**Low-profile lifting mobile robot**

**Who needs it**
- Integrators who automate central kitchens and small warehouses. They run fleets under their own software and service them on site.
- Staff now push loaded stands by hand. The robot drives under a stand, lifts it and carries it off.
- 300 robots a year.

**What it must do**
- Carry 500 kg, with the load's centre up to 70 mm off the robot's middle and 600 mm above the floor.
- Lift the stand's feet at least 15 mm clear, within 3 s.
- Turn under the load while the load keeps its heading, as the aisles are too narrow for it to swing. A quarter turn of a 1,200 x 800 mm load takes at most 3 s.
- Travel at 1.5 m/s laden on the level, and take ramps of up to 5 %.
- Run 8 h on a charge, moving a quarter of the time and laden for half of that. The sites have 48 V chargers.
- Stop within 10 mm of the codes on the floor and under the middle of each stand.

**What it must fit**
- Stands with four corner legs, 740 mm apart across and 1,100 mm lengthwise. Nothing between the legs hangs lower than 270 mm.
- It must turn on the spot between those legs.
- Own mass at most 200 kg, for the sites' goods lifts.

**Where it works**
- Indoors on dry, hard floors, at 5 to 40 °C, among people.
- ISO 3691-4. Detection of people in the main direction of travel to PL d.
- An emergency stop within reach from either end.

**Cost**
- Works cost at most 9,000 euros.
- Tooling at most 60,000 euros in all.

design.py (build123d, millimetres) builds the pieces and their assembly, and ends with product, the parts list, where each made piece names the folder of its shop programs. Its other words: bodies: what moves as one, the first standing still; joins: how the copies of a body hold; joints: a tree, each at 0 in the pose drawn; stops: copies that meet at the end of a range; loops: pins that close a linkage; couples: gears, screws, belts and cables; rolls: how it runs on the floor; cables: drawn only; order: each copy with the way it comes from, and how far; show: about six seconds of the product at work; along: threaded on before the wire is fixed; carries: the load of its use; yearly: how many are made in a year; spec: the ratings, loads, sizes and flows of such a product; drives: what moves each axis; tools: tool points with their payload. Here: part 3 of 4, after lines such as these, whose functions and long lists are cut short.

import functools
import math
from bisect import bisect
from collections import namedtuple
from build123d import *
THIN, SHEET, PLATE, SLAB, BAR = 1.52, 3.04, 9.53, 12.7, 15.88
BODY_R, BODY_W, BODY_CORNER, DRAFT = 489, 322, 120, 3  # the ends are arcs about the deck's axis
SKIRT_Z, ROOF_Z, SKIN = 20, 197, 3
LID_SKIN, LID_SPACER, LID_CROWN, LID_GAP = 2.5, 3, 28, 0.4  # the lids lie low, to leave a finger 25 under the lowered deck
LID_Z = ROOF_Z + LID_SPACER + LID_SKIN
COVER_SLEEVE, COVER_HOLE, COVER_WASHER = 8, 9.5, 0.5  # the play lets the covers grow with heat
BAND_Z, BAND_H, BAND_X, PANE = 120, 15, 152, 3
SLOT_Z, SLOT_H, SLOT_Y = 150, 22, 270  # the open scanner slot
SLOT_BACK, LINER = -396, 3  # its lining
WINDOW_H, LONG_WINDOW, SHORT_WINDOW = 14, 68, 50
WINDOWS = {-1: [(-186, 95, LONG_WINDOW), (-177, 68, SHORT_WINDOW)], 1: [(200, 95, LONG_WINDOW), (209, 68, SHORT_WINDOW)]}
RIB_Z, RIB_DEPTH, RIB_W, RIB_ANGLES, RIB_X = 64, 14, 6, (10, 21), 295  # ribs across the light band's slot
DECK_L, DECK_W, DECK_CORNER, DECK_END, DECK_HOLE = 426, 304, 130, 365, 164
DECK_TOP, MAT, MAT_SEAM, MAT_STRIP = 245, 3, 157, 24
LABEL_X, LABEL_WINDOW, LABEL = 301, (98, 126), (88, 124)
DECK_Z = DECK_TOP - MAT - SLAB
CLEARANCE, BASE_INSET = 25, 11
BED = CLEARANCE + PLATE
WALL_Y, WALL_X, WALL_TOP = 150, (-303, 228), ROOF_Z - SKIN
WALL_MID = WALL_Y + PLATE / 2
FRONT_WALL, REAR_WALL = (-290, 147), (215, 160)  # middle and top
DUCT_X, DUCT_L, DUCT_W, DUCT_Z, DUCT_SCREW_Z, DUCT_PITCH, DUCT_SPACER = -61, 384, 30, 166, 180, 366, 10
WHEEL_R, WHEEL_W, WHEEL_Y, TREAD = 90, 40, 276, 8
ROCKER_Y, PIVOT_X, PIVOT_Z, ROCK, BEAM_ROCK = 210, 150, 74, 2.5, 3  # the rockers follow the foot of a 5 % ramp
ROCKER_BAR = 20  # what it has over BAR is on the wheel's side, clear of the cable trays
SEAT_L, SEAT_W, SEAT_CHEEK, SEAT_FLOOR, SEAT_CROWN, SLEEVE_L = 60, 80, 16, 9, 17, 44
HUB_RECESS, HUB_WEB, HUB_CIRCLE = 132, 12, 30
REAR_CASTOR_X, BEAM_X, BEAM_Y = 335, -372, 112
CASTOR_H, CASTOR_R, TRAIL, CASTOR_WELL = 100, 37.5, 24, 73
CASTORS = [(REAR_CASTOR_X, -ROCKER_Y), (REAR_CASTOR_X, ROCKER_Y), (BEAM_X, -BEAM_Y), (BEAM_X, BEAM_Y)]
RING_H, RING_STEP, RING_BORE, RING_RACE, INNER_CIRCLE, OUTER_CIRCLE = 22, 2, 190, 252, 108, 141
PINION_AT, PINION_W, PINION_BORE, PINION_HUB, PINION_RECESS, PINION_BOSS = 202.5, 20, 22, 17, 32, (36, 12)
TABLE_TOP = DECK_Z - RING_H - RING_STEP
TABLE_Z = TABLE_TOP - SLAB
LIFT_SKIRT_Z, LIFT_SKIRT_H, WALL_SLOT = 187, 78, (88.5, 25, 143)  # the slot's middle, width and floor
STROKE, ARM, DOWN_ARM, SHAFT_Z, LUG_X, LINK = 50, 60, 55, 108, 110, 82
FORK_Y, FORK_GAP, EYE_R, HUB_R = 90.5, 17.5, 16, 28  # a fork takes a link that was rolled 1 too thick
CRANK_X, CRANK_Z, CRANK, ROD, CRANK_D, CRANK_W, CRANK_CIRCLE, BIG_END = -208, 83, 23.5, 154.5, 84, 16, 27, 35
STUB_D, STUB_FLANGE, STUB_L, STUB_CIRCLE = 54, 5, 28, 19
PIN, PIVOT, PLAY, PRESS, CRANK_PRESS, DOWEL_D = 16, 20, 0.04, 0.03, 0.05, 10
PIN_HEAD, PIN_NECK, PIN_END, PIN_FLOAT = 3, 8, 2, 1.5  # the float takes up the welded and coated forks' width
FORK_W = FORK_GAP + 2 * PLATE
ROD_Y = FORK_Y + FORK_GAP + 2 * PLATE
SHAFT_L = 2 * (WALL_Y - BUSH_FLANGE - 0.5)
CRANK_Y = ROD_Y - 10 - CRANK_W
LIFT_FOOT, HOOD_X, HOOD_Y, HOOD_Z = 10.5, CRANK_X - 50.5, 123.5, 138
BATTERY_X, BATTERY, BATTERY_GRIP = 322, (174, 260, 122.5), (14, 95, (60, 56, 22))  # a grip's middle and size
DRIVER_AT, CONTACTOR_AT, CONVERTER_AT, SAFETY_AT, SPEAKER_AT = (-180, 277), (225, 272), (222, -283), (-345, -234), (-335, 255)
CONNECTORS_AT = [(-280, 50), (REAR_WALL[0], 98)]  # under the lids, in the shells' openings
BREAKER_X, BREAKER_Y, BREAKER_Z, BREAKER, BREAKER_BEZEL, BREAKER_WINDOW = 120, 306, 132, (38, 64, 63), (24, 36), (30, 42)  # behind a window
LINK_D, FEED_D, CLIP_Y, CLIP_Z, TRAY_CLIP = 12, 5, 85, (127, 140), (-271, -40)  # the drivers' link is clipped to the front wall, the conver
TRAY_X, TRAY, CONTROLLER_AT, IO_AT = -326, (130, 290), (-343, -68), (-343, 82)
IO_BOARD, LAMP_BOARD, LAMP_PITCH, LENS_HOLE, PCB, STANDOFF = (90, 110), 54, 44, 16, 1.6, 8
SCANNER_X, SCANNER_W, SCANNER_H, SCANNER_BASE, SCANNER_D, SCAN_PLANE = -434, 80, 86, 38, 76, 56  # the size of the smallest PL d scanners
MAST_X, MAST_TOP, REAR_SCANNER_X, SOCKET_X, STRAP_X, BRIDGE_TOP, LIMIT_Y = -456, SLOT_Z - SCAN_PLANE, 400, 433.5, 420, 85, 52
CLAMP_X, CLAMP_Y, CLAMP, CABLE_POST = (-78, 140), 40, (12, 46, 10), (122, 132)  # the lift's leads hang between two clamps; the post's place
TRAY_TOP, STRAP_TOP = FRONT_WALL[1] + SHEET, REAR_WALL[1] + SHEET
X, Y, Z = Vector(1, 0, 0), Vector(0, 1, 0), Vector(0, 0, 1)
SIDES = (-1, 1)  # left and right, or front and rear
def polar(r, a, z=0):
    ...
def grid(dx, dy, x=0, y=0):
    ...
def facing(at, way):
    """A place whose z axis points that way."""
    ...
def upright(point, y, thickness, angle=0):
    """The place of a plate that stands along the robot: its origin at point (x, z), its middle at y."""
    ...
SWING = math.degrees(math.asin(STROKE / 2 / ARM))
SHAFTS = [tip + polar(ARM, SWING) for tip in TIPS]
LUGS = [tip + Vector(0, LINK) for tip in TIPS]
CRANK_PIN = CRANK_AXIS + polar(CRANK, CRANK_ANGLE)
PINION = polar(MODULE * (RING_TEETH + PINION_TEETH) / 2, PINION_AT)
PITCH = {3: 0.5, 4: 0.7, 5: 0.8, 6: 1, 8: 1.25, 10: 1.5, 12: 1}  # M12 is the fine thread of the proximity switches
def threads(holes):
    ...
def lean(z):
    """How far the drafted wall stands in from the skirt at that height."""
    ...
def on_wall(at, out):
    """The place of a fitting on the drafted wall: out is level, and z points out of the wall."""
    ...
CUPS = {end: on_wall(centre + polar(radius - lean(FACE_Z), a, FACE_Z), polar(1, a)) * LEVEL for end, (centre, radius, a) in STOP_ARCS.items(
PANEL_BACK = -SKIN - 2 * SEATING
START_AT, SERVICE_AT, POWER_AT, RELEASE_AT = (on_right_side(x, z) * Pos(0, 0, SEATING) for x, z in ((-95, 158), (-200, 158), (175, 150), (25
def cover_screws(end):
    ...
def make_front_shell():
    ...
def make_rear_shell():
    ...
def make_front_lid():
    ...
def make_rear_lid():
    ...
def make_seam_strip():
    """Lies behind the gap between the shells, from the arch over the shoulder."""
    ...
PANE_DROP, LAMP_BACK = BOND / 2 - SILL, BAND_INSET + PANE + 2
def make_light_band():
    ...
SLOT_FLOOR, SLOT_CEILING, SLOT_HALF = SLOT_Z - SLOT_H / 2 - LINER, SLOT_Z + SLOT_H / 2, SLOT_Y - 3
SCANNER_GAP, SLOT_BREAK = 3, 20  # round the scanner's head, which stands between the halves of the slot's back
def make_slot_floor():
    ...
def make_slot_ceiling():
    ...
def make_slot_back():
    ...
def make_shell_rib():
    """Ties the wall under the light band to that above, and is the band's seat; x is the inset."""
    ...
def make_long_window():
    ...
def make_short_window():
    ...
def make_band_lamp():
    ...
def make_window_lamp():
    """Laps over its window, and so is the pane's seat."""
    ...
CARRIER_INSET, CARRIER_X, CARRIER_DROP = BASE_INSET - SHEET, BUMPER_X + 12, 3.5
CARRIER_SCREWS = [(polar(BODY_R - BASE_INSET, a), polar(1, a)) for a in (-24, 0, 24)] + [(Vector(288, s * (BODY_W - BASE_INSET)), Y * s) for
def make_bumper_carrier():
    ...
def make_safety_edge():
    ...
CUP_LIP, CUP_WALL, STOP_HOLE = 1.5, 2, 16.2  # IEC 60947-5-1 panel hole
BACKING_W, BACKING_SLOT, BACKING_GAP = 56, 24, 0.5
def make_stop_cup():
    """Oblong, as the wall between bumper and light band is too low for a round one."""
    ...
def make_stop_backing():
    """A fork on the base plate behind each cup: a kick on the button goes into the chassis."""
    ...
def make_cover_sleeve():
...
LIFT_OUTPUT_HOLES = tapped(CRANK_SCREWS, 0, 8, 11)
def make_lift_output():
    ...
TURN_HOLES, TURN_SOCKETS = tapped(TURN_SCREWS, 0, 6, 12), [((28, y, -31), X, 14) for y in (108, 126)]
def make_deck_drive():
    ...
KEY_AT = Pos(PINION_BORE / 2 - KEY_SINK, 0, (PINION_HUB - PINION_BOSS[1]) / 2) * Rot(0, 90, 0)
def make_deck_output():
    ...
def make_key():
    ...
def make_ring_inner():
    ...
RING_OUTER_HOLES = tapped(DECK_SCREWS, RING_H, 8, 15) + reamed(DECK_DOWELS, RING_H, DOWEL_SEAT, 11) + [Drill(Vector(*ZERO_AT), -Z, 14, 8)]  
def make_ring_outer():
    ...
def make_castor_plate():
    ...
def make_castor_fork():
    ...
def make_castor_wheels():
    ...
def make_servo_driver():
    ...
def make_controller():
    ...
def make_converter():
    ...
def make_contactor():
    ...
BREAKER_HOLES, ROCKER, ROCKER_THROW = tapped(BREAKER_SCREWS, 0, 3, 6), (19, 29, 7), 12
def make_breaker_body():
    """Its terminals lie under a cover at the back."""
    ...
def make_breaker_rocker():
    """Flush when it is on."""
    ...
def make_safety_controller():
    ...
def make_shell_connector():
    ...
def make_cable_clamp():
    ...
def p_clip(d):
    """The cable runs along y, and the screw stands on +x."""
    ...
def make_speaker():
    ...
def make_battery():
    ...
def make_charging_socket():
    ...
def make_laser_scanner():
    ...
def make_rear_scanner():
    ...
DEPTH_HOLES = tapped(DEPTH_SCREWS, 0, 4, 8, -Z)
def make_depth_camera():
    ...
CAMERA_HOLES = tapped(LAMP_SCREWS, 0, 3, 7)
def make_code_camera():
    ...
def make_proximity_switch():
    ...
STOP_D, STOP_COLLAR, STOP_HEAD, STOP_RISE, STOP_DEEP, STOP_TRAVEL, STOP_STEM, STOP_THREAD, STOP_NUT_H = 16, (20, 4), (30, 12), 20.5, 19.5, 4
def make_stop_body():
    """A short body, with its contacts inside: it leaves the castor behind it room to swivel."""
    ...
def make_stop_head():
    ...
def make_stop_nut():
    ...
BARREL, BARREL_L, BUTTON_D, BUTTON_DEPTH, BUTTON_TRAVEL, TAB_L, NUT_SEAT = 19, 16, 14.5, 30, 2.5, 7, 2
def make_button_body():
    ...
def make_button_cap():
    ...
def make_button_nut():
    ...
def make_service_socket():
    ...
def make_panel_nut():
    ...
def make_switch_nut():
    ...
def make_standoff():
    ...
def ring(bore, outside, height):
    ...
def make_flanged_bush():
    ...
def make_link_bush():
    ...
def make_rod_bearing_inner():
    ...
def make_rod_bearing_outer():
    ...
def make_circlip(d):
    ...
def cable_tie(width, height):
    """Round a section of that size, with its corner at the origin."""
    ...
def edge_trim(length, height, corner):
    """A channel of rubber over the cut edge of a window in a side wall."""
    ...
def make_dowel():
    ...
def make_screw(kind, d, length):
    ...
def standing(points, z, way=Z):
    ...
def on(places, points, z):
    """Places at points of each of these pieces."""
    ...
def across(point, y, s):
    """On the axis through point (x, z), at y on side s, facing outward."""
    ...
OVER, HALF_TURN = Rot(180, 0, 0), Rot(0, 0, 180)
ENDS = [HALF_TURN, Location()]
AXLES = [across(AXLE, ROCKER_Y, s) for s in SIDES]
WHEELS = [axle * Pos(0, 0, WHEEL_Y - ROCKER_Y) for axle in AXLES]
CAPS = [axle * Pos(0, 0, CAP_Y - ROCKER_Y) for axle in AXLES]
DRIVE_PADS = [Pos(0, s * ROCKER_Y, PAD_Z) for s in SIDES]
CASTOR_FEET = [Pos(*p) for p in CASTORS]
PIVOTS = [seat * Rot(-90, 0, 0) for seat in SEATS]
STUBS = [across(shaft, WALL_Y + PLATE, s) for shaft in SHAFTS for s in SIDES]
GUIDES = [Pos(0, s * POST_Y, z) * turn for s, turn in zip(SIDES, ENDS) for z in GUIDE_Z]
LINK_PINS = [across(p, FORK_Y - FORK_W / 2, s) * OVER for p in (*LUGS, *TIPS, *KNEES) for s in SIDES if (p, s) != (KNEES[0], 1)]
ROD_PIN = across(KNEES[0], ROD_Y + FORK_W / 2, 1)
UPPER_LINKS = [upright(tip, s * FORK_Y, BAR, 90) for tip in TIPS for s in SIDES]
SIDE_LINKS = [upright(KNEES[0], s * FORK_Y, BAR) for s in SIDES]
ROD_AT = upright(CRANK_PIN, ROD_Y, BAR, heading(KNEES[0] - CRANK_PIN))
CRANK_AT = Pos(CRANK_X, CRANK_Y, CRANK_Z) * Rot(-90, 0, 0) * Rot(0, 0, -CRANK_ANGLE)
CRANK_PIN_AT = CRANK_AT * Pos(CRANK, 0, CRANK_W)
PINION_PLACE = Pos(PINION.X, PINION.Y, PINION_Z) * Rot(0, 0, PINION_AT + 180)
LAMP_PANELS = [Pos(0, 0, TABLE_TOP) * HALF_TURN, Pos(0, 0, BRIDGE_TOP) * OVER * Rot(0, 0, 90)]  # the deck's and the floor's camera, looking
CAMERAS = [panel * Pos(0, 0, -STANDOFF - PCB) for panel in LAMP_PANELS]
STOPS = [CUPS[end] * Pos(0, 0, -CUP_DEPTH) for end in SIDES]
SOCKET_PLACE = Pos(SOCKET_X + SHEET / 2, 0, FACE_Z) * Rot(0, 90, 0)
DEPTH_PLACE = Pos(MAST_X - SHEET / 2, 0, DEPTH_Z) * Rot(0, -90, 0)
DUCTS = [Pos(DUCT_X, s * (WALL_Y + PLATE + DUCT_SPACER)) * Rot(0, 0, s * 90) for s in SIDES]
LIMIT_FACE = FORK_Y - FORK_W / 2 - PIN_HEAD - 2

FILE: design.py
PANES = {length: [on_wall(Vector(x, s * (BODY_W - lean(z)), z), Y * s) * Pos(0, -PANE_DROP, -PANE - 0.06) for end in SIDES for s in SIDES for x, z, size in WINDOWS[end] if size == length]
         for length in (LONG_WINDOW, SHORT_WINDOW)}
# The ribs of the rear shell: a point of the skirt's outline, and the way out
RIB_FEET = [(polar(BODY_R, s * a), polar(1, s * a)) for s in SIDES for a in RIB_ANGLES] + [(Vector(RIB_X, s * BODY_W), Y * s) for s in SIDES]
RIBS = [turn * Plane(at, -out, Z.cross(out)).location * Pos(0, 0, -RIB_W / 2) for turn in ENDS for at, out in RIB_FEET]
CLAMPS = [Pos(CLAMP_X[0], CLAMP_Y, TABLE_Z) * Rot(0, 180, 0), Pos(CLAMP_X[1], CLAMP_Y, CABLE_POST[1])]
DUCT_SPACERS = [across(Vector(DUCT_X + x, DUCT_SCREW_Z), WALL_Y + PLATE, s) for s in SIDES for x in DUCT_SCREWS]
PILLAR, WALL_TIE_Z = 30, 100  # the fixed leads from under the lift rise along the rear wall's middle
DRIVES = [Pos(0, -ROCKER_Y, WHEEL_R) * OVER, Pos(0, ROCKER_Y, WHEEL_R)]
DRIVERS = [Pos(DRIVER_AT[0], s * DRIVER_AT[1], BED) for s in SIDES]
LIFT_DRIVE, DECK_DRIVE = Pos(CRANK_X, CRANK_Y, CRANK_Z), Pos(PINION.X, PINION.Y, TABLE_Z)
CONVERTER, SAFETY, SPEAKER, PACK = (Pos(*p, BED) for p in (CONVERTER_AT, SAFETY_AT, SPEAKER_AT, (BATTERY_X, 0)))
CONTACTOR, BREAKER_PLACE = Pos(*CONTACTOR_AT, BED) * HALF_TURN, Plane((BREAKER_X, BREAKER_Y - SHEET / 2, BREAKER_Z), -X, Y).location
CONNECTORS = [Pos(*p, z) for p, z in zip(CONNECTORS_AT, (TRAY_TOP, REAR_WALL[1]))]
LINK_CLIPS, FEED_CLIPS = ([Plane((wall[0] + end * PLATE / 2, s * CLIP_Y, z), Z, X * end).location for s in SIDES] for end, wall, z in zip(SIDES, (FRONT_WALL, REAR_WALL), CLIP_Z))
SMALL_CLIPS = [*FEED_CLIPS, Pos(*TRAY_CLIP, TRAY_TOP) * HALF_TURN]
CONTROLLER, IO_PLACE = Pos(*CONTROLLER_AT, TRAY_TOP), Pos(*IO_AT, TRAY_TOP + STANDOFF)
SCANNER, REAR_SCANNER = Pos(SCANNER_X, 0, MAST_TOP), Pos(REAR_SCANNER_X, 0, STRAP_TOP)
SWITCHES = [facing((SHAFTS[1].X + s * LIMIT_SPAN, LIMIT_FACE, LIMIT_Z), Y) for s in SIDES] + standing([ZERO_AT], TABLE_TOP + 0.5)
WINDOW_LAMPS = on(PANES[LONG_WINDOW] + PANES[SHORT_WINDOW], [(0, 0)], -2)
COVER_POINTS = cover_screws(-1) + cover_screws(1)
TRIMS = [[upright(Vector(*middle), s * WALL_MID, 0) for s in SIDES] for middle, _ in CABLE_WINDOWS]

# Screws by use: standard, thread, length, and the places of their heads.
SCREWS = {
    "Seat screw, thread lock": ("ISO10642", 8, 25, standing(SEAT_POINTS, CLEARANCE, -Z)),
    "Drive screw, thread lock": ("ISO4762", 10, 25, on(DRIVE_PADS, DRIVE_SCREWS, PLATE)),
    "Wheel screw, thread lock": ("ISO4762", 5, 20, on(WHEELS, WHEEL_SCREWS, HUB_SEAT + HUB_WEB)),
    "Castor screw, thread lock": ("ISO4762", 8, 16, standing([p for castor in CASTORS for p in around(castor, CASTOR_SCREWS)], CASTOR_H - CASTOR_PLATE[2], -Z)),
    "Lift drive screw, thread lock": ("ISO4762", 10, 20, standing(LIFT_POINTS, BED + LIFT_FOOT)),
    "Crank screw, thread lock": ("ISO10642", 8, 25, on([CRANK_AT], CRANK_SCREWS, CRANK_W)),
    "Short shaft screw, thread lock": ("ISO10642", 5, 14, on(STUBS, STUB_SCREWS, STUB_FLANGE)),
    "Clevis screw, thread lock": ("ISO10642", 6, 20, standing(CLEVIS_POINTS, TABLE_TOP)),
    "Deck drive screw, thread lock": ("ISO10642", 6, 20, standing(TURN_POINTS, TABLE_TOP)),
    "Skirt screw, thread lock": ("ISO7380", 4, 10, [facing(at + out * THIN + Z * TABLE_Z, out) for at, out in TABLE_RIM]),
    "Clamp screw": ("ISO7380", 4, 16, on(CLAMPS, CLAMP_SCREWS, CLAMP[2])),
    "Ring screw, thread lock": ("ISO4762", 8, 25, standing(RING_SCREWS, TABLE_TOP + RING_H - 8.5)),
    "Deck screw, thread lock": ("ISO10642", 8, 25, standing(DECK_SCREWS, DECK_Z + SLAB)),
    "Disc screw, thread lock": ("ISO7380", 5, 12, standing(DISC_SCREWS, TABLE_TOP + SHEET)),
    "Camera screw": ("ISO7380", 3, 8, on(LAMP_PANELS, LAMP_SCREWS, SHEET)),
    "Board screw": ("ISO7380", 3, 6, standing(around(IO_AT, IO_SCREWS), TRAY_TOP + STANDOFF + PCB)),
    "Foot screw, thread lock": ("ISO7380", 5, 12, standing(MAST_FEET + SOCKET_FEET + LIMIT_FEET + HOOD_FEET + BRIDGE_FEET + CABLE_POST_FEET + BREAKER_FEET, BED + SHEET)),
    "Strap screw, thread lock": ("ISO7380", 5, 12, standing(STRAP_POINTS, STRAP_TOP)),
    "Tray screw, thread lock": ("ISO7380", 5, 12, standing([(FRONT_WALL[0], y) for y in TRAY_SCREWS], TRAY_TOP)),
    "Cable tray screw, thread lock": ("ISO7380", 5, 20, on(DUCT_SPACERS, [(0, 0)], DUCT_SPACER + THIN)),
    "Unit screw, thread lock": ("ISO7380", 5, 12, standing(UNIT_POINTS, BED + EAR)),
    "Connector screw": ("ISO7380", 5, 12, on(CONNECTORS, CONNECTOR_EARS, EAR)),
    "Breaker screw": ("ISO7380", 3, 8, on([BREAKER_PLACE], BREAKER_SCREWS, SHEET)),
    "Clip screw": ("ISO7380", 4, 10, on(LINK_CLIPS, [(LINK_D / 2 + CLIP_EAR, 0)], CLIP_LEGS) + on(SMALL_CLIPS, [(FEED_D / 2 + CLIP_EAR, 0)], CLIP_LEGS)),
    "Speaker screw": ("ISO4762", 4, 10, standing(around(SPEAKER_AT, SPEAKER_EARS), BED + 2)),
    "Controller screw": ("ISO4762", 3, 8, standing(around(CONTROLLER_AT, CONTROLLER_EARS), TRAY_TOP + EAR)),
    "Scanner screw": ("ISO7380", 5, 12, on([SCANNER], SCANNER_EARS, EAR)),
    "Rear sensor screw": ("ISO4762", 3, 8, on([REAR_SCANNER], REAR_SCANNER_EARS, EAR)),
    "Depth camera screw": ("ISO4762", 4, 8, on([DEPTH_PLACE * OVER], DEPTH_SCREWS, SHEET)),
    "Socket screw": ("ISO4762", 3, 8, on([SOCKET_PLACE], SOCKET_EARS, EAR)),
    "Bumper screw, thread lock": ("ISO7380", 5, 12, [facing((at + out * SHEET) * s + Z * (CLEARANCE + PLATE / 2), out * s) for s in SIDES for at, out in CARRIER_SCREWS]),
    "Cover screw": ("ISO10642", 5, 20, standing(COVER_POINTS, LID_Z + COVER_WASHER)),
}


def copies(piece, places):
    return [place * piece for place in places]


def screws(name):
    return copies(make_screw(*SCREWS[name][:3]), SCREWS[name][3])


def clip_on(pin, grip):
    return pin * Pos(0, 0, -grip - PIN_FLOAT - 0.05) * OVER


if __name__ == "__main__":
    assembly = Compound(children=[
        Pos(0, 0, CLEARANCE) * make_base_plate(),  # Base plate-1
        *copies(make_side_wall(), [upright(Vector(), s * WALL_MID, PLATE) for s in SIDES]),  # Side wall
        Plane.YZ.offset(FRONT_WALL[0] - PLATE / 2).location * make_front_wall(),  # Front wall-1
        Plane.YZ.offset(REAR_WALL[0] - PLATE / 2).location * make_rear_wall(),  # Rear wall-1
        *copies(make_pivot_seat(), SEATS),  # Pivot seat
        *copies(make_pivot_sleeve(), PIVOTS),  # Pivot sleeve
        *copies(make_pivot_pin(), on(PIVOTS, [(0, 0)], SEAT_W / 2)),  # Pivot pin
        *copies(make_rocker_bar(), [upright(Vector(), s * (ROCKER_Y + (ROCKER_BAR - BAR) / 2), ROCKER_BAR) for s in SIDES]),  # Rocker bar
        Plane.YZ.offset(BEAM_X - BAR / 2).location * make_castor_beam(),  # Castor beam-1
        *copies(make_drive_pad(), DRIVE_PADS),  # Drive pad
        *copies(make_castor_pad(), on(CASTOR_FEET, [(0, 0)], CASTOR_H)),  # Castor pad
        *copies(make_castor_plate(), CASTOR_FEET),  # Castor plate
        *copies(make_castor_fork(), CASTOR_FEET),  # Castor fork
        *copies(make_castor_wheels(), [facing((x + TRAIL, y, CASTOR_R), Y) for x, y in CASTORS]),  # Castor wheels
        *copies(make_wheel_drive(), DRIVES),  # Wheel gearmotor
        *copies(make_wheel_output(), AXLES),  # Wheel gearmotor output
        *copies(make_wheel_hub(), WHEELS),  # Wheel hub
        *copies(make_tyre(), WHEELS),  # Tyre
        *copies(make_hub_cap(), CAPS),  # Hub cap
        *copies(make_cap_boss(), on(CAPS, [(0, 0)], CAP_H)),  # Cap boss
        LIFT_DRIVE * make_lift_drive(),  # Lift gearmotor-1
        CRANK_AT * make_lift_output(),  # Lift gearmotor output-1
        CRANK_AT * make_crank(),  # Crank-1
        CRANK_PIN_AT * make_crank_pin(),  # Crank pin-1
        across(CRANK_PIN, ROD_Y, 1) * make_rod_bearing_inner(),  # Rod bearing inner ring-1
        across(CRANK_PIN, ROD_Y, 1) * make_rod_bearing_outer(),  # Rod bearing outer ring-1
        ROD_AT * make_connecting_rod(),  # Connecting rod-1
        *copies(make_torque_shaft(), [across(shaft, 0, 1) for shaft in SHAFTS]),  # Torque shaft
        *copies(make_lower_arm(), [upright(shaft, s * FORK_Y + k * (FORK_W - PLATE) / 2, PLATE, SWING) for shaft in SHAFTS for s in SIDES for k in SIDES]),  # Lower arm
        *copies(make_rod_lever(), [upright(SHAFTS[0], ROD_Y + k * (FORK_W - PLATE) / 2, PLATE, SWING) for k in SIDES]),  # Rod lever
        *copies(make_short_shaft(), STUBS),  # Short shaft
        *copies(make_upper_link(), UPPER_LINKS),  # Upper link
        *copies(make_side_link(), SIDE_LINKS),  # Side link
        *copies(make_link_pin(), LINK_PINS),  # Link pin
        ROD_PIN * make_rod_pin(),  # Rod pin-1
        *copies(make_clevis(), [Pos(x, y, LUGS[0].Y) for x, y in CLEVISES]),  # Clevis
        *copies(make_guide_block(), GUIDES),  # Guide block
        *copies(make_guide_post(), standing(POSTS, TABLE_Z)),  # Guide post
        Pos(0, 0, TABLE_Z) * make_lift_plate(),  # Lift plate-1
        DECK_DRIVE * make_deck_drive(),  # Deck gearmotor-1
        PINION_PLACE * make_deck_output(),  # Deck gearmotor output-1
        PINION_PLACE * KEY_AT * make_key(),  # Key-1
        PINION_PLACE * make_pinion(),  # Pinion-1
        Pos(0, 0, LIFT_SKIRT_Z) * Rot(90, 0, 0) * make_left_lift_skirt(),  # Left lift skirt-1
        Pos(0, 0, LIFT_SKIRT_Z) * Rot(-90, 0, 0) * make_right_lift_skirt(),  # Right lift skirt-1
        Pos(0, HOOD_Y) * make_crank_guard(),  # Crank guard-1
        Pos(0, 0, TABLE_TOP) * make_ring_inner(),  # Slewing ring inner-1
        Pos(0, 0, TABLE_TOP + RING_STEP) * make_ring_outer(),  # Slewing ring gear-1
        Pos(0, 0, DECK_Z) * make_deck(),  # Deck-1
        Pos(0, 0, DECK_TOP - MAT) * make_centre_mat(),  # Centre mat-1
        *copies(make_corner_mat(), [turn * place for turn in ENDS for place in (Pos(0, 0, DECK_TOP - MAT), Pos(0, 0, DECK_TOP) * OVER)]),  # Corner mat
        *copies(make_mat_strip(), standing(grid(0, (DECK_W + MAT_SEAM) / 2), DECK_TOP - MAT)),  # Mat strip
        Pos(LABEL_X, 0, DECK_TOP - MAT) * make_name_plate(),  # Name plate-1
        *copies(make_flanged_bush(), [pivot * side * Pos(0, 0, SLEEVE_L / 2) for pivot in PIVOTS for side in (OVER, Location())]),  # Pivot bush
        *copies(make_flanged_bush(), [across(shaft, SHAFT_L / 2, s) for shaft in SHAFTS for s in SIDES]),  # Shaft bush
        *copies(make_flanged_bush(), on(GUIDES, [(0, 0)], BAR)),  # Guide bush
        *copies(make_link_bush(), on(UPPER_LINKS, [(0, 0), (LINK, 0)], BAR / 2 - 7.5) + on(SIDE_LINKS, [(0, 0), (2 * LUG_X, 0)], BAR / 2 - 7.5) + on([ROD_AT], [(ROD, 0)], BAR / 2 - 7.5)),  # Link bush
        *copies(make_circlip(PIN), [clip_on(pin, FORK_W) for pin in LINK_PINS] + [clip_on(ROD_PIN, ROD_PIN_GRIP)]),  # Small circlip
        PINION_PLACE * Pos(0, 0, PINION_HUB + 0.15) * make_circlip(PINION_BORE),  # Pinion circlip-1
        *copies(make_circlip(PIVOT), [clip_on(pivot, SEAT_W / 2) for pivot in PIVOTS] + [CRANK_PIN_AT * Pos(0, 0, BIG_END_CLIP + 0.05)]),  # Large circlip
        *copies(make_dowel(), on(DRIVE_PADS, DRIVE_DOWELS, -11)),  # Drive dowel
        *copies(make_dowel(), standing(RING_DOWELS, TABLE_TOP - 10)),  # Ring dowel
        *copies(make_dowel(), standing(DECK_DOWELS, DECK_Z - 9)),  # Deck dowel
        *copies(make_dowel(), standing(BATTERY_DOWELS, CLEARANCE)),  # Battery dowel
        *copies(make_dowel(), standing(SEAT_DOWEL_POINTS, CLEARANCE)),  # Seat dowel
        make_front_shell(),  # Front shell-1
        make_rear_shell(),  # Rear shell-1
        make_front_lid(),  # Front lid-1
        make_rear_lid(),  # Rear lid-1
        *copies(make_cover_sleeve(), standing(COVER_POINTS, WALL_TOP)),  # Cover sleeve
        *copies(ring(COVER_SLEEVE, 18, LID_SPACER + 1), standing(COVER_POINTS, ROOF_Z - 0.5)),  # Lid spacer
        *copies(make_cover_washer(), standing(COVER_POINTS, LID_Z)),  # Cover washer
        *copies(make_seam_strip(), ENDS),  # Seam strip
        *copies(make_light_band(), on(ENDS, [(0, 0)], BAND_Z - PANE_DROP)),  # Light band
        *copies(make_band_lamp(), on(ENDS, [(0, 0)], BAND_Z - PANE_DROP)),  # Band lamp
        *copies(make_shell_rib(), RIBS),  # Shell rib
        Pos(0, 0, SLOT_FLOOR) * make_slot_floor(),  # Slot floor-1
        Pos(0, 0, SLOT_CEILING) * make_slot_ceiling(),  # Slot ceiling-1
        *copies(make_slot_back(), on([Plane.YZ.location], grid((SLOT_HALF + SLOT_BREAK) / 2, 0, 0, SLOT_Z), SLOT_BACK)),  # Slot back
        *copies(make_long_window(), PANES[LONG_WINDOW]),  # Long light window
        *copies(make_short_window(), PANES[SHORT_WINDOW]),  # Short light window
        *copies(make_window_lamp(), WINDOW_LAMPS),  # Window lamp
        *copies(make_bumper_carrier(), on(ENDS, [(0, 0)], CLEARANCE - CARRIER_DROP)),  # Bumper carrier
        *copies(make_safety_edge(), ENDS),  # Bumper safety edge
        *copies(make_stop_cup(), CUPS.values()),  # Stop cup
        *copies(make_stop_backing(), on(STOPS, [(0, 0)], -CUP_WALL - BACKING_GAP - PLATE)),  # Stop backing
        *copies(make_stop_body(), STOPS),  # Emergency stop body
        *copies(make_stop_head(), STOPS),  # Emergency stop head
        *copies(make_stop_nut(), on(STOPS, [(0, 0)], -CUP_WALL - STOP_NUT_H)),  # Emergency stop nut
        START_AT * make_button_body(),  # Start button body-1
        START_AT * make_button_cap(),  # Start button cap-1
        START_AT * Pos(0, 0, NUT_SEAT + PANEL_BACK) * make_button_nut(),  # Start button nut-1
        POWER_AT * make_button_body(),  # Power button body-1
        POWER_AT * make_button_cap(),  # Power button cap-1
        POWER_AT * Pos(0, 0, NUT_SEAT + PANEL_BACK) * make_button_nut(),  # Power button nut-1
        RELEASE_AT * make_button_body(),  # Brake release button body-1
        RELEASE_AT * make_button_cap(),  # Brake release button cap-1
        RELEASE_AT * Pos(0, 0, NUT_SEAT + PANEL_BACK) * make_button_nut(),  # Brake release button nut-1
        SERVICE_AT * make_service_socket(),  # Service socket-1
        SERVICE_AT * Pos(0, 0, PANEL_BACK) * OVER * make_panel_nut(),  # Panel nut-1
        Pos(0, 0, TABLE_TOP) * make_camera_disc(),  # Camera disc-1
        Rot(0, 0, 90) * make_camera_bridge(),  # Camera bridge-1
        *copies(make_code_camera(), CAMERAS),  # Code camera
        *copies(make_lamp_board(), CAMERAS),  # Lamp board
        *copies(make_lamp_diffuser(), on(LAMP_PANELS, [(0, 0)], SHEET)),  # Lamp diffuser
        *copies(make_standoff(), on(CAMERAS, LAMP_SCREWS, PCB) + standing(around(IO_AT, IO_SCREWS), TRAY_TOP)),  # Standoff
        Pos(SHAFTS[1].X, 0) * Rot(0, 0, 90) * make_limit_bracket(),  # Limit bracket-1
        *copies(make_proximity_switch(), SWITCHES),  # Proximity switch
        *copies(make_switch_nut(), [facing((SHAFTS[1].X + s * LIMIT_SPAN, LIMIT_Y + SHEET / 2, LIMIT_Z), Y) for s in SIDES] + standing([ZERO_AT], TABLE_Z, -Z)),  # Switch nut
        make_scanner_bracket(),  # Scanner bracket-1
        SCANNER * make_laser_scanner(),  # Laser scanner-1
        DEPTH_PLACE * make_depth_camera(),  # Depth camera-1
        Pos(0, 0, FRONT_WALL[1]) * make_control_tray(),  # Control tray-1
        CONTROLLER * make_controller(),  # Controller-1
        IO_PLACE * make_io_board(),  # IO board-1
        *copies(make_cable_tray(), DUCTS),  # Cable tray
        *copies(ring(5.3, 10, DUCT_SPACER), DUCT_SPACERS),  # Tray spacer

        *copies(cable_tie(DUCT_W, DUCT_H), on(DUCTS, TIES, DUCT_Z)),  # Cable tie
        Pos(REAR_WALL[0] + PLATE / 2, -PILLAR / 2, WALL_TIE_Z) * Rot(0, 0, 90) * Rot(-90, 0, 0) * cable_tie(PILLAR, PLATE + 5.4),  # Wall tie-1
        Pos(0, CLAMP_Y) * make_cable_post(),  # Cable post-1
        *copies(make_cable_clamp(), CLAMPS),  # Cable clamp
        *copies(p_clip(LINK_D), LINK_CLIPS),  # Large cable clip
        *copies(p_clip(FEED_D), SMALL_CLIPS),  # Small cable clip
        *copies(make_shell_connector(), CONNECTORS),  # Shell connector
        SAFETY * make_safety_controller(),  # Safety controller-1
        *copies(edge_trim(*CABLE_WINDOWS[0][1]), TRIMS[0]),  # Large edge trim
        *copies(edge_trim(*CABLE_WINDOWS[1][1]), TRIMS[1]),  # Small edge trim
        *copies(make_servo_driver(), DRIVERS),  # Servo driver
        CONTACTOR * make_contactor(),  # Contactor-1
        CONVERTER * make_converter(),  # Converter-1
        Pos(BREAKER_X, 0) * Rot(0, 0, 90) * make_breaker_bracket(),  # Breaker bracket-1
        BREAKER_PLACE * make_breaker_body(),  # Main breaker body-1
        BREAKER_PLACE * make_breaker_rocker(),  # Main breaker rocker-1
        SPEAKER * make_speaker(),  # Speaker-1
        PACK * make_battery(),  # Battery-1
        Pos(BATTERY_X, 0, REAR_WALL[1] - 4) * make_battery_pad(),  # Battery pad-1
        Pos(0, 0, REAR_WALL[1]) * make_battery_strap(),  # Battery strap-1
        make_socket_bracket(),  # Socket bracket-1
        REAR_SCANNER * make_rear_scanner(),  # Rear obstacle sensor-1
        SOCKET_PLACE * make_charging_socket(),  # Charging socket-1
        *screws("Seat screw, thread lock"),  # Seat screw, thread lock
        *screws("Drive screw, thread lock"),  # Drive screw, thread lock
        *screws("Wheel screw, thread lock"),  # Wheel screw, thread lock
        *screws("Castor screw, thread lock"),  # Castor screw, thread lock
        *screws("Lift drive screw, thread lock"),  # Lift drive screw, thread lock
        *screws("Crank screw, thread lock"),  # Crank screw, thread lock
        *screws("Short shaft screw, thread lock"),  # Short shaft screw, thread lock
        *screws("Clevis screw, thread lock"),  # Clevis screw, thread lock
        *screws("Deck drive screw, thread lock"),  # Deck drive screw, thread lock
        *screws("Skirt screw, thread lock"),  # Skirt screw, thread lock
        *screws("Clamp screw"),  # Clamp screw
        *screws("Ring screw, thread lock"),  # Ring screw, thread lock
        *screws("Deck screw, thread lock"),  # Deck screw, thread lock
        *screws("Disc screw, thread lock"),  # Disc screw, thread lock
        *screws("Camera screw"),  # Camera screw
        *screws("Board screw"),  # Board screw
        *screws("Foot screw, thread lock"),  # Foot screw, thread lock
        *screws("Strap screw, thread lock"),  # Strap screw, thread lock
        *screws("Tray screw, thread lock"),  # Tray screw, thread lock
        *screws("Cable tray screw, thread lock"),  # Cable tray screw, thread lock
        *screws("Unit screw, thread lock"),  # Unit screw, thread lock
        *screws("Connector screw"),  # Connector screw
        *screws("Breaker screw"),  # Breaker screw
        *screws("Clip screw"),  # Clip screw
        *screws("Speaker screw"),  # Speaker screw
        *screws("Controller screw"),  # Controller screw
        *screws("Scanner screw"),  # Scanner screw
        *screws("Rear sensor screw"),  # Rear sensor screw
        *screws("Depth camera screw"),  # Depth camera screw
        *screws("Socket screw"),  # Socket screw
        *screws("Bumper screw, thread lock"),  # Bumper screw, thread lock
        *screws("Cover screw"),  # Cover screw
    ])


# ---------------------------------------------------------------- The product
def made(folder, material, finish, holes=(), **more):
    return {"folder": folder, "material": material, "finish": finish, **({"threads": threads(holes)} if threads(holes) else {}), **more}


def bought(name, grams, finish, holes=(), **more):
    return {"bought": name, "grams": grams, "finish": finish, **({"threads": threads(holes)} if threads(holes) else {}), **more}


def thread(male, d, pitch, start, end):
    return {"male": male, "d": d, "pitch": pitch, "from": [0, 0, start], "to": [0, 0, end]}


def some(name, first, last=None):
    return [f"{name}-{k}" for k in range(first, (last or first) + 1)]


def each(names, k):
    return [f"{name}-{k}" for name in names.split(", ")]


def nth(name, k, count):
    """The k-th lot of that many copies."""
    return some(name, (k - 1) * count + 1, k * count)


def all_of(name):
    return some(name, 1, len(SCREWS[name][3]))


def joined(how, host, guests):
    return [[guest, host, how] for guest in guests]


def hinge(name, parent, at, axis, **more):
    return {"name": name, "type": "hinge", "on": parent, "moves": name, "at": list(at), "axis": list(axis), **more}


def button(name, place, travel):
    return {"name": name, "type": "slide", "on": "chassis", "moves": name, "at": list(place.position), "axis": list(-place.z_axis.direction), "range": [0, travel]}


def side_on(point, y):
    return [point.X, y, point.Y]


def put(names, way=Z, travel=260):
    return {"put": names if isinstance(names, list) else [names], "from": [round(v, 4) for v in way], "travel": travel}


def screw_in(name, chosen=None):
    """A step for each direction in which these screws go in."""
    ways = {}
    for copy, place in zip(all_of(name), SCREWS[name][3]):
        if copy in (chosen or [copy]):
            ways.setdefault(tuple(round(v, 4) for v in place.z_axis.direction), []).append(copy)
    return [put(group, way, SCREWS[name][2] + 2) for way, group in ways.items()]


def group(name, first, *steps):
    return {"group": name, "steps": [{"put": first if isinstance(first, list) else [first]}, *steps]}


STEEL, ALLOY, ALUMINIUM, MILD = "structural steel S355", "alloy steel 42CrMo4", "aluminium 6061-T6", "mild steel S235"
FRAME, NAVY, WHITE, BLACK, OPAL, ZINC = "#55585c paint", "#1f1f52 paint", "#f0f0f4 paint", "#17171a plastic", "#b4b4c8 plastic", "zinc steel"
WHEEL_UNIT = "right-angle servo gearmotor 48 V 750 W, 16:1, 36 N m at the output flange, with absolute encoder and 24 V brake"
LIFT_UNIT = "servo gearmotor 48 V 750 W, 150:1, 230 N m at the output flange, tapered roller bearings for 10 kN and 400 N m of tilt, with absolute encoder and 24 V brake"
DECK_UNIT = "right-angle servo gearmotor 48 V 400 W, 30:1, 34 N m at the 22 mm output shaft, with absolute encoder and 24 V brake"
SLEWING_RING = "sealed four-point slewing ring bearing 190 x 320 x 24, hardened, 126 outer teeth of module 2.5"
CASTOR = "twin-wheel swivel castor 75 x 22, polyurethane, ball bearings, height 100, plate 90 x 90, 300 kg"
STOP_BUTTON = "short-body emergency stop button 16 mm, 30 mm head, twist release, 2 NC, 19.5 behind the panel"
MAIN_BREAKER = "hydraulic-magnetic DC circuit breaker and isolator 80 V, 2 poles of 50 A and 5 A on one flat rocker, breaks 7.5 kA, with terminal cover"
BUTTONS = {"Start": "panel push button 19 mm, momentary, flush, 5 A", "Power": "panel push button 19 mm, latching, flush, 5 A",
           "Brake release": "panel push button 19 mm, momentary, flush, 2 poles, 5 A"}
EDGE_TRIM, RUBBER = "edge trim for 9.5 plate, rubber EPDM channel, cut to length", "#19191b rubber"
ROD_BEARING = "spherical plain bearing GE20 20 x 35 x 16"
FLANGED_BUSH = {"bought": "flanged composite bush 20 x 23 x 16.5, flange 30", "grams": 16, "finish": "bronze"}
DOWEL = {"bought": "ISO2338 10x20"}

PIECES = {
    "Base plate": made("base_plate", STEEL, FRAME, BASE_HOLES),
    "Side wall": made("side_wall", STEEL, FRAME, WALL_HOLES),
    "Front wall": made("front_wall", STEEL, FRAME, FRONT_WALL_HOLES),
    "Rear wall": made("rear_wall", STEEL, FRAME, REAR_WALL_HOLES),
    "Pivot seat": made("pivot_seat", STEEL, "blackened steel", SEAT_HOLES),
    "Pivot sleeve": made("pivot_sleeve", STEEL, FRAME),
    "Pivot pin": made("pivot_pin", ALLOY, "steel"),
    "Rocker bar": made("rocker_bar", STEEL, FRAME),
    "Castor beam": made("castor_beam", STEEL, FRAME),
    "Drive pad": made("drive_pad", STEEL, FRAME),
    "Castor pad": made("castor_pad", STEEL, FRAME, CASTOR_PAD_HOLES),
    "Wheel hub": made("wheel_hub", ALUMINIUM, "#1b1b1d paint"),
    "Tyre": made("tyre", "TPU", "#1c1c1e rubber"),
    "Hub cap": made("hub_cap", "ABS", BLACK),
    "Cap boss": made("cap_boss", ALUMINIUM, "aluminium", threads=[thread(True, 8, PITCH[8], -CAP_H + 4, BOSS_END)]),
    "Crank": made("crank", ALLOY, "blackened steel"),
    "Crank pin": made("crank_pin", ALLOY, "steel"),
    "Connecting rod": made("connecting_rod", STEEL, ZINC),
    "Torque shaft": made("torque_shaft", STEEL, FRAME),
    "Lower arm": made("lower_arm", STEEL, FRAME),
    "Rod lever": made("rod_lever", STEEL, FRAME),
    "Short shaft": made("short_shaft", ALLOY, "steel"),
    "Upper link": made("upper_link", STEEL, ZINC),
    "Side link": made("side_link", STEEL, ZINC),
    "Link pin": made("link_pin", ALLOY, "steel"),
    "Rod pin": made("rod_pin", ALLOY, "steel"),
    "Clevis": made("clevis", STEEL, "blackened steel", CLEVIS_HOLES),
    "Guide block": made("guide_block", STEEL, FRAME),
    "Guide post": made("guide_post", ALLOY, "steel"),
    "Lift plate": made("lift_plate", STEEL, "#1b1b1d paint", TABLE_HOLES),
    "Pinion": made("pinion", ALLOY, "steel"),
    "Left lift skirt": made("left_lift_skirt", MILD, "#1b1b1d paint"),
    "Right lift skirt": made("right_lift_skirt", MILD, "#1b1b1d paint"),
    "Crank guard": made("crank_guard", MILD, ZINC),
    "Deck": made("deck", ALUMINIUM, "aluminium"),
    "Centre mat": made("centre_mat", "rubber", "#3f3c45 rubber"),
    "Corner mat": made("corner_mat", "rubber", "#3f3c45 rubber"),
    "Mat strip": made("mat_strip", "rubber", "#302e35 rubber"),
    "Name plate": made("name_plate", ALUMINIUM, "#2c2c31 paint"),
    "Front shell": made("front_shell", "ABS", NAVY),
    "Rear shell": made("rear_shell", "ABS", NAVY),
    "Front lid": made("front_lid", "ABS", WHITE),
    "Rear lid": made("rear_lid", "ABS", WHITE),
    "Seam strip": made("seam_strip", "ABS", NAVY),
    "Light band": made("light_band", "acrylic", OPAL),
    "Shell rib": made("shell_rib", "ABS", BLACK),
    "Slot floor": made("slot_floor", "ABS", BLACK),
    "Slot ceiling": made("slot_ceiling", "ABS", BLACK),
    "Slot back": made("slot_back", "ABS", BLACK),
    "Long light window": made("long_window", "acrylic", OPAL),
    "Short light window": made("short_window", "acrylic", OPAL),
    "Bumper carrier": made("bumper_carrier", MILD, "#1b1b1d paint"),
    "Stop cup": made("stop_cup", "ABS", "#e8c020 plastic"),
    "Stop backing": made("stop_backing", STEEL, FRAME),
    "Cover sleeve": made("cover_sleeve", ALUMINIUM, "aluminium"),
    "Camera disc": made("camera_disc", ALUMINIUM, "#1b1b1d paint"),
    "Camera bridge": made("camera_bridge", MILD, ZINC),
    "Lamp board": made("lamp_board", "FR4", "white plastic"),
    "Lamp diffuser": made("lamp_diffuser", "acrylic", "#ffe9b8 plastic"),
    "Limit bracket": made("limit_bracket", MILD, ZINC, LIMIT[3]),
    "Scanner bracket": made("scanner_bracket", MILD, ZINC, MAST[3]),
    "Control tray": made("control_tray", MILD, ZINC, TRAY_HOLES),
    "IO board": made("io_board", "FR4", "green plastic"),
    "Cable tray": made("cable_tray", MILD, ZINC),
    "Battery pad": made("battery_pad", "foam", "#202020 foam"),
    "Battery strap": made("battery_strap", MILD, ZINC, STRAP_HOLES),
    "Socket bracket": made("socket_bracket", MILD, ZINC, SOCKET_BRACKET[3]),
    "Cable post": made("cable_post", MILD, ZINC, CABLE_BRACKET[3]),
    "Breaker bracket": made("breaker_bracket", MILD, "#1b1b1d paint"),
    "Castor plate": bought(CASTOR, 560, ZINC),
    "Castor fork": bought(CASTOR, 400, ZINC),
    "Castor wheels": bought(CASTOR, 420, "#8a2a1c rubber"),
    "Wheel gearmotor": bought(WHEEL_UNIT, 6200, "#2a2c30 paint", DRIVE_HOLES),
    "Wheel gearmotor output": bought(WHEEL_UNIT, 900, "steel", WHEEL_OUTPUT_HOLES),
    "Lift gearmotor": bought(LIFT_UNIT, 6400, "#2a2c30 paint"),
    "Lift gearmotor output": bought(LIFT_UNIT, 900, "steel", LIFT_OUTPUT_HOLES),
    "Deck gearmotor": bought(DECK_UNIT, 3100, "#2a2c30 paint", TURN_HOLES),
    "Deck gearmotor output": bought(DECK_UNIT, 230, "steel"),
    "Slewing ring inner": bought(SLEWING_RING, 3500, "blackened steel"),
    "Slewing ring gear": bought(SLEWING_RING, 4600, "blackened steel", RING_OUTER_HOLES),
    "Rod bearing inner ring": bought(ROD_BEARING, 35, "steel"),
    "Rod bearing outer ring": bought(ROD_BEARING, 30, "steel"),
    "Pivot bush": FLANGED_BUSH, "Shaft bush": FLANGED_BUSH, "Guide bush": FLANGED_BUSH,
    "Link bush": bought("wrapped composite bush 16 x 18 x 15", 6, "bronze"),
    "Small circlip": bought("shaft circlip DIN 471 16 x 1, groove 15.2 x 1.1", 0.8, "blackened steel", material="spring steel", flexible=True),
    "Large circlip": bought("shaft circlip DIN 471 20 x 1.2, groove 19 x 1.3", 1.3, "blackened steel", material="spring steel", flexible=True),
    "Pinion circlip": bought("shaft circlip DIN 471 22 x 1.2, groove 21 x 1.3", 1.5, "blackened steel", material="spring steel", flexible=True),
    "Key": bought("parallel key DIN6885 A 6 x 6 x 28, steel C45", 7.5, "steel"),
    "Drive dowel": DOWEL, "Ring dowel": DOWEL, "Deck dowel": DOWEL, "Battery dowel": DOWEL, "Seat dowel": DOWEL,
    "Lid spacer": bought("rubber spacer ring 8 x 18 x 4, EPDM", 1, RUBBER, material="rubber EPDM"),
    "Cover washer": made("cover_washer", ALUMINIUM, "aluminium"),
    "Large edge trim": bought(EDGE_TRIM, 14, RUBBER, material="rubber EPDM"),
    "Small edge trim": bought(EDGE_TRIM + ", short", 6, RUBBER, material="rubber EPDM"),
    "Cable tie": bought("cable tie 2.5 x 140, nylon", 0.4, BLACK, material="PA6", flexible=True),
    "Wall tie": bought("cable tie 2.5 x 120, nylon", 0.3, BLACK, material="PA6", flexible=True),
    "Cable clamp": bought("strain relief clamp for four cables of 4 to 7 mm, nylon", 5, BLACK, material="PA6"),
    "Large cable clip": bought(f"nylon P-clip {LINK_D} mm, 10 wide, M4, black", 0.95, BLACK, material="PA6", flexible=True),
    "Small cable clip": bought(f"nylon P-clip {FEED_D} mm, 10 wide, M4, black", 0.6, BLACK, material="PA6", flexible=True),
    "Tray spacer": bought("spacer sleeve 5.3 x 10 x 10, aluminium", 1.5, "aluminium"),
    "Shell connector": bought("keyed and latched connector block with five plugs, 24 V 5 A", 45, BLACK),
    "Standoff": bought("male-female hexagon standoff M3 x 8 + 6, 5.5 across flats, brass", 1.8, "brass", material="brass",
                       threads=[thread(True, 3, PITCH[3], -0.75, -6), thread(False, 3, PITCH[3], STANDOFF, STANDOFF - 6)]),
    "Band lamp": bought("flexible LED strip 24 V 7 W, 10 x 2, blue-white, self-adhesive", 35, "#cfe4ff plastic", material="silicone"),
    "Window lamp": bought("LED module 24 V 0.3 W, 44 x 20 x 2, self-adhesive", 3, "white plastic"),
    "Bumper safety edge": bought("bumper safety edge 37 x 18, rubber EPDM with a four-wire normally closed contact chain, 24 V 0.5 A, cut to length", 650, RUBBER, material="rubber EPDM"),
    "Emergency stop body": bought(STOP_BUTTON, 6, BLACK, threads=[thread(True, STOP_D, 1, -0.5, -STOP_THREAD)]),
    "Emergency stop head": bought(STOP_BUTTON, 6, "#c8201c plastic"),
    "Emergency stop nut": bought(STOP_BUTTON, 1, BLACK, threads=[thread(False, STOP_D, 1, 0, STOP_NUT_H)]),
    **{f"{use} button body": bought(name, 21.6, "stainless steel", material="stainless steel 304", threads=[thread(True, BARREL, 1, 0, -BARREL_L)]) for use, name in BUTTONS.items()},
    **{f"{use} button cap": bought(name, 3.6, "stainless steel", material="stainless steel 304") for use, name in BUTTONS.items()},
    **{f"{use} button nut": bought(name, 4.2, "nickel", material="nickel brass", threads=[thread(False, BARREL, 1, -NUT_SEAT, -NUT_SEAT - 3)]) for use, name in BUTTONS.items()},
    "Service socket": bought("panel network socket 19 mm, keyed, 8 poles", 20, "nickel", threads=[thread(True, BARREL, 1, 0, -18)]),
    "Panel nut": bought("thin panel nut M19x1, hexagon 22, 3 thick, brass", 3.8, "nickel", material="brass", threads=[thread(False, BARREL, 1, 0, 3)]),
    "Proximity switch": bought("inductive proximity switch M12 x 1, 24 V, 4 mm range", 22, "nickel", threads=[thread(True, 12, PITCH[12], 0, -34)]),
    "Switch nut": bought("thin panel nut M12x1, hexagon 17, 4 thick, brass", 5, "nickel", material="brass", threads=[thread(False, 12, PITCH[12], 0, 4)]),
    "Code camera": bought("code reading camera 24 V 3 W with lamp output, Ethernet", 150, "#1b1b1d paint", CAMERA_HOLES),
    "Laser scanner": bought("2D safety laser scanner 80 x 80 x 86, 24 V 4 W, PL d, protective field 3 m with two safety outputs, 25 m by Ethernet", 600, BLACK),
    "Depth camera": bought("depth camera 5 V 3 W, USB", 75, BLACK, DEPTH_HOLES),
    "Rear obstacle sensor": bought("infrared obstacle sensor 39 high, 24 V 1 W, CAN", 70, BLACK),
    "Controller": bought("vehicle controller 24 V 15 W with Wi-Fi, inertial sensor, Ethernet switch and CAN", 550, "#8c9094 paint"),
    "Safety controller": bought("safety controller 24 V 5 W, PL e, two-channel inputs with test pulses, timed safety outputs, contactor feedback and monitored reset", 350, "#e8c020 plastic"),
    "Servo driver": bought("twin-axis servo driver 48 V, 2 x 20 A, 60 A peak, CAN, with 24 V logic supply, two-channel safe torque off, safe speed limit, safe brake outputs and braking resistor", 850, "#2a2c30 paint"),
    "Contactor": bought("DC contactor 48 V 100 A, coil 24 V, with mirror contact and precharge relay and resistor of 22 ohm", 380, BLACK),
    "Converter": bought("DC-DC converter 48 V to 24 V, 150 W, two fused outputs", 250, "aluminium"),
    "Main breaker body": bought(MAIN_BREAKER, 225, BLACK, BREAKER_HOLES),
    "Main breaker rocker": bought(MAIN_BREAKER, 5, BLACK),
    "Speaker": bought("alarm speaker 52 x 52 x 30 with plug, 8 ohm, 5 W", 90, BLACK),
    "Battery": bought("lithium iron phosphate battery 48 V 20 Ah with protection, thermistor, management on CAN, remote on and off, and a switched charging port", 10500, "#2b4a78 paint"),
    "Charging socket": bought("charging contact socket 58 V 30 A, 2 poles and a pilot contact", 180, BLACK),
    **{name: {"bought": f"{kind} M{d}x{length}"} for name, (kind, d, length, _) in SCREWS.items()},
}

HANDS = {1: "left", 2: "right"}
CASTOR_NAMES = {1: "rear left castor", 2: "rear right castor", 3: "front left castor", 4: "front right castor"}
CARRIERS = {1: "left rocker", 2: "right rocker", 3: "castor beam", 4: "castor beam"}
LINK_NAMES = {1: "front left link", 2: "front right link", 3: "rear left link", 4: "rear right link"}
ARM_NAMES = {1: "front arms", 2: "rear arms"}
MATS = ["Centre mat-1", *some("Corner mat", 1, 4), *some("Mat strip", 1, 2)]


def pins(*numbers):
    return [copy for k in numbers for copy in each("Link pin, Small circlip", k)]


def castor_top(k):
    return each("Castor pad, Castor plate", k) + nth("Castor screw, thread lock", k, 4)


BODIES = {
    "chassis": ["Base plate-1"],
    **{f"{hand} rocker": each("Rocker bar, Pivot sleeve, Drive pad, Wheel gearmotor", k) + nth("Pivot bush", k, 2) + nth("Drive dowel", k, 2) + nth("Drive screw, thread lock", k, 4) + castor_top(k)
       for k, hand in HANDS.items()},
    "castor beam": ["Castor beam-1", "Pivot sleeve-3", *nth("Pivot bush", 3, 2), *castor_top(3), *castor_top(4)],
    **{f"{hand} wheel": each("Wheel gearmotor output, Wheel hub, Tyre, Hub cap, Cap boss", k) + nth("Wheel screw, thread lock", k, 8) for k, hand in HANDS.items()},
    **{name: [f"Castor fork-{k}"] for k, name in CASTOR_NAMES.items()},
    **{f"{name} wheels": [f"Castor wheels-{k}"] for k, name in CASTOR_NAMES.items()},
    "crank": each("Lift gearmotor output, Crank, Crank pin, Rod bearing inner ring", 1) + all_of("Crank screw, thread lock") + ["Large circlip-4"],
    "rod": ["Connecting rod-1", "Rod bearing outer ring-1", "Link bush-13"],
    "front arms": ["Torque shaft-1", *nth("Lower arm", 1, 4), *some("Rod lever", 1, 2), *nth("Shaft bush", 1, 2), *pins(5, 6, 9), "Rod pin-1", "Small circlip-12"],
    "rear arms": ["Torque shaft-2", *nth("Lower arm", 2, 4), *nth("Shaft bush", 2, 2), *pins(7, 8, 10, 11)],
    **{f"{hand} side link": [f"Side link-{k}", *nth("Link bush", 4 + k, 2)] for k, hand in HANDS.items()},
    **{name: [f"Upper link-{k}", *nth("Link bush", k, 2)] for k, name in LINK_NAMES.items()},
    "lift": [*each("Lift plate, Left lift skirt, Right lift skirt, Deck gearmotor, Slewing ring inner, Camera disc, Code camera, Lamp board, Lamp diffuser, Cable clamp", 1),
             *some("Clevis", 1, 4), *pins(1, 2, 3, 4), *some("Guide post", 1, 2), *some("Ring dowel", 1, 2), *each("Proximity switch, Switch nut", 3),
             *nth("Standoff", 1, 4), *nth("Camera screw", 1, 4), *nth("Clamp screw", 1, 2),
             *(copy for use in ("Clevis", "Deck drive", "Skirt", "Ring", "Disc") for copy in all_of(f"{use} screw, thread lock"))],
    "pinion": each("Deck gearmotor output, Key, Pinion, Pinion circlip", 1),
    "deck": ["Slewing ring gear-1", "Deck-1", "Name plate-1", *MATS, *some("Deck dowel", 1, 2), *all_of("Deck screw, thread lock")],
    "start button": ["Start button cap-1"], "power button": ["Power button cap-1"], "brake release button": ["Brake release button cap-1"],
    "front stop button": ["Emergency stop head-1"], "rear stop button": ["Emergency stop head-2"], "main breaker": ["Main breaker rocker-1"],
}

SHELLS = {1: "Front shell-1", 2: "Rear shell-1"}
JOINS = [
    *joined("weld", "Base plate-1", ["Side wall-1", "Side wall-2", "Front wall-1", "Rear wall-1", *some("Stop backing", 1, 2)]),
    *(join for k in HANDS for join in [
        *joined("weld", f"Side wall-{k}", ["Front wall-1", "Rear wall-1", *nth("Guide block", k, 2)]),
        *joined("weld", f"Rocker bar-{k}", each("Pivot sleeve, Drive pad, Castor pad", k)),  # fillets of 6; the one at the drive pad's rear edge runs right round, and its toe is ground smooth
        *joined("press", f"Drive pad-{k}", nth("Drive dowel", k, 2)),
        *joined("overmould", f"Wheel hub-{k}", [f"Tyre-{k}"]),
        *joined("weld", f"Torque shaft-{k}", nth("Lower arm", k, 4)),
        *joined("press", f"Torque shaft-{k}", nth("Shaft bush", k, 2)),
        *joined("press", f"Side link-{k}", nth("Link bush", 4 + k, 2)),
        *joined("glue", SHELLS[k], [f"Light band-{k}", f"Stop cup-{k}", *nth("Shell rib", k, len(RIB_FEET)), *nth("Long light window", k, 2), *nth("Short light window", k, 2)]),
        *joined("snap", f"Side wall-{k}", each("Large edge trim, Small edge trim", k)),
        *joined("tie", f"Cable tray-{k}", nth("Cable tie", k, 2)),
        *joined("glue", f"Light band-{k}", [f"Band lamp-{k}"]),
        *joined("glue", f"Bumper carrier-{k}", [f"Bumper safety edge-{k}"])]),
    *joined("weld", "Castor beam-1", ["Pivot sleeve-3", "Castor pad-3", "Castor pad-4"]),
    *joined("weld", "Torque shaft-1", some("Rod lever", 1, 2)),
    *(join for k in (1, 2, 3) for join in joined("press", f"Pivot sleeve-{k}", nth("Pivot bush", k, 2))),
    *(join for k in LINK_NAMES for join in joined("press", f"Upper link-{k}", nth("Link bush", k, 2))),
    *joined("press", "Connecting rod-1", ["Link bush-13", "Rod bearing outer ring-1"]),
    *joined("press", "Crank-1", ["Crank pin-1"]),
    *joined("press", "Lift plate-1", some("Guide post", 1, 2)),
    *joined("press", "Slewing ring inner-1", some("Ring dowel", 1, 2)),
    *joined("press", "Slewing ring gear-1", some("Deck dowel", 1, 2)),
    *joined("press", "Base plate-1", some("Battery dowel", 1, 2) + some("Seat dowel", 1, 6)),
    *([f"Guide bush-{k}", f"Guide block-{k}", "press"] for k in range(1, 5)),
    *joined("tie", "Rear wall-1", ["Wall tie-1"]),
    *joined("glue", "Deck-1", [*MATS, "Name plate-1"]),  # the centre mat only with peelable tape, as it covers the deck's screws
    *(join for name in ("Slot floor-1", "Slot ceiling-1") for join in joined("glue", name, ["Front shell-1", *some("Slot back", 1, 2)])),
    *joined("glue", "Rear shell-1", some("Seam strip", 1, 2)),
    *([f"Window lamp-{k + 4 * i}", f"{size} light window-{k}", "glue"] for i, size in enumerate(("Long", "Short")) for k in range(1, 5)),
    *([f"Window lamp-{k + 4 * i}", SHELLS[(k + 1) // 2], "glue"] for i in (0, 1) for k in range(1, 5)),
    *([f"Link pin-{k}", fork, "press"] for k, fork in enumerate([*some("Clevis", 1, 4), *(f"Lower arm-{i}" for i in (2, 3, 6, 7, 2, 6, 7))], 1)),
    *([f"Pivot pin-{k}", f"Pivot seat-{k}", "press"] for k in (1, 2, 3)), ["Rod pin-1", "Rod lever-2", "press"],
    *([f"Small circlip-{k}", shaft, "snap"] for k, shaft in enumerate([*some("Link pin", 1, 11), "Rod pin-1"], 1)), ["Pinion circlip-1", "Deck gearmotor output-1", "snap"],
    *([f"Large circlip-{k}", shaft, "snap"] for k, shaft in enumerate([*some("Pivot pin", 1, 3), "Crank pin-1"], 1)),
    ["Lamp diffuser-1", "Camera disc-1", "glue"], ["Lamp diffuser-2", "Camera bridge-1", "glue"], ["Battery pad-1", "Battery strap-1", "glue"],
]

# The centre of 500 kg may stand up to 700 above the floor and 80 from the deck's axis, any way round. The drivers keep starts and stops to 1 m/s2 and bends to 0.5:
# no wheel then bears less than 230 N, and a stop needs a friction of 0.26 with the load centred, 0.37 at worst.
# Forward stops with a load are therefore eased to 0.8 m/s2, and those downhill to 0.3.
SUSPENSION = {"left rocker": (["Rocker bar-1", "Base plate-1"], ROCK), "right rocker": (["Rocker bar-2", "Base plate-1"], ROCK), "castor beam": (["Castor beam-1", "Pivot seat-3"], BEAM_ROCK)}
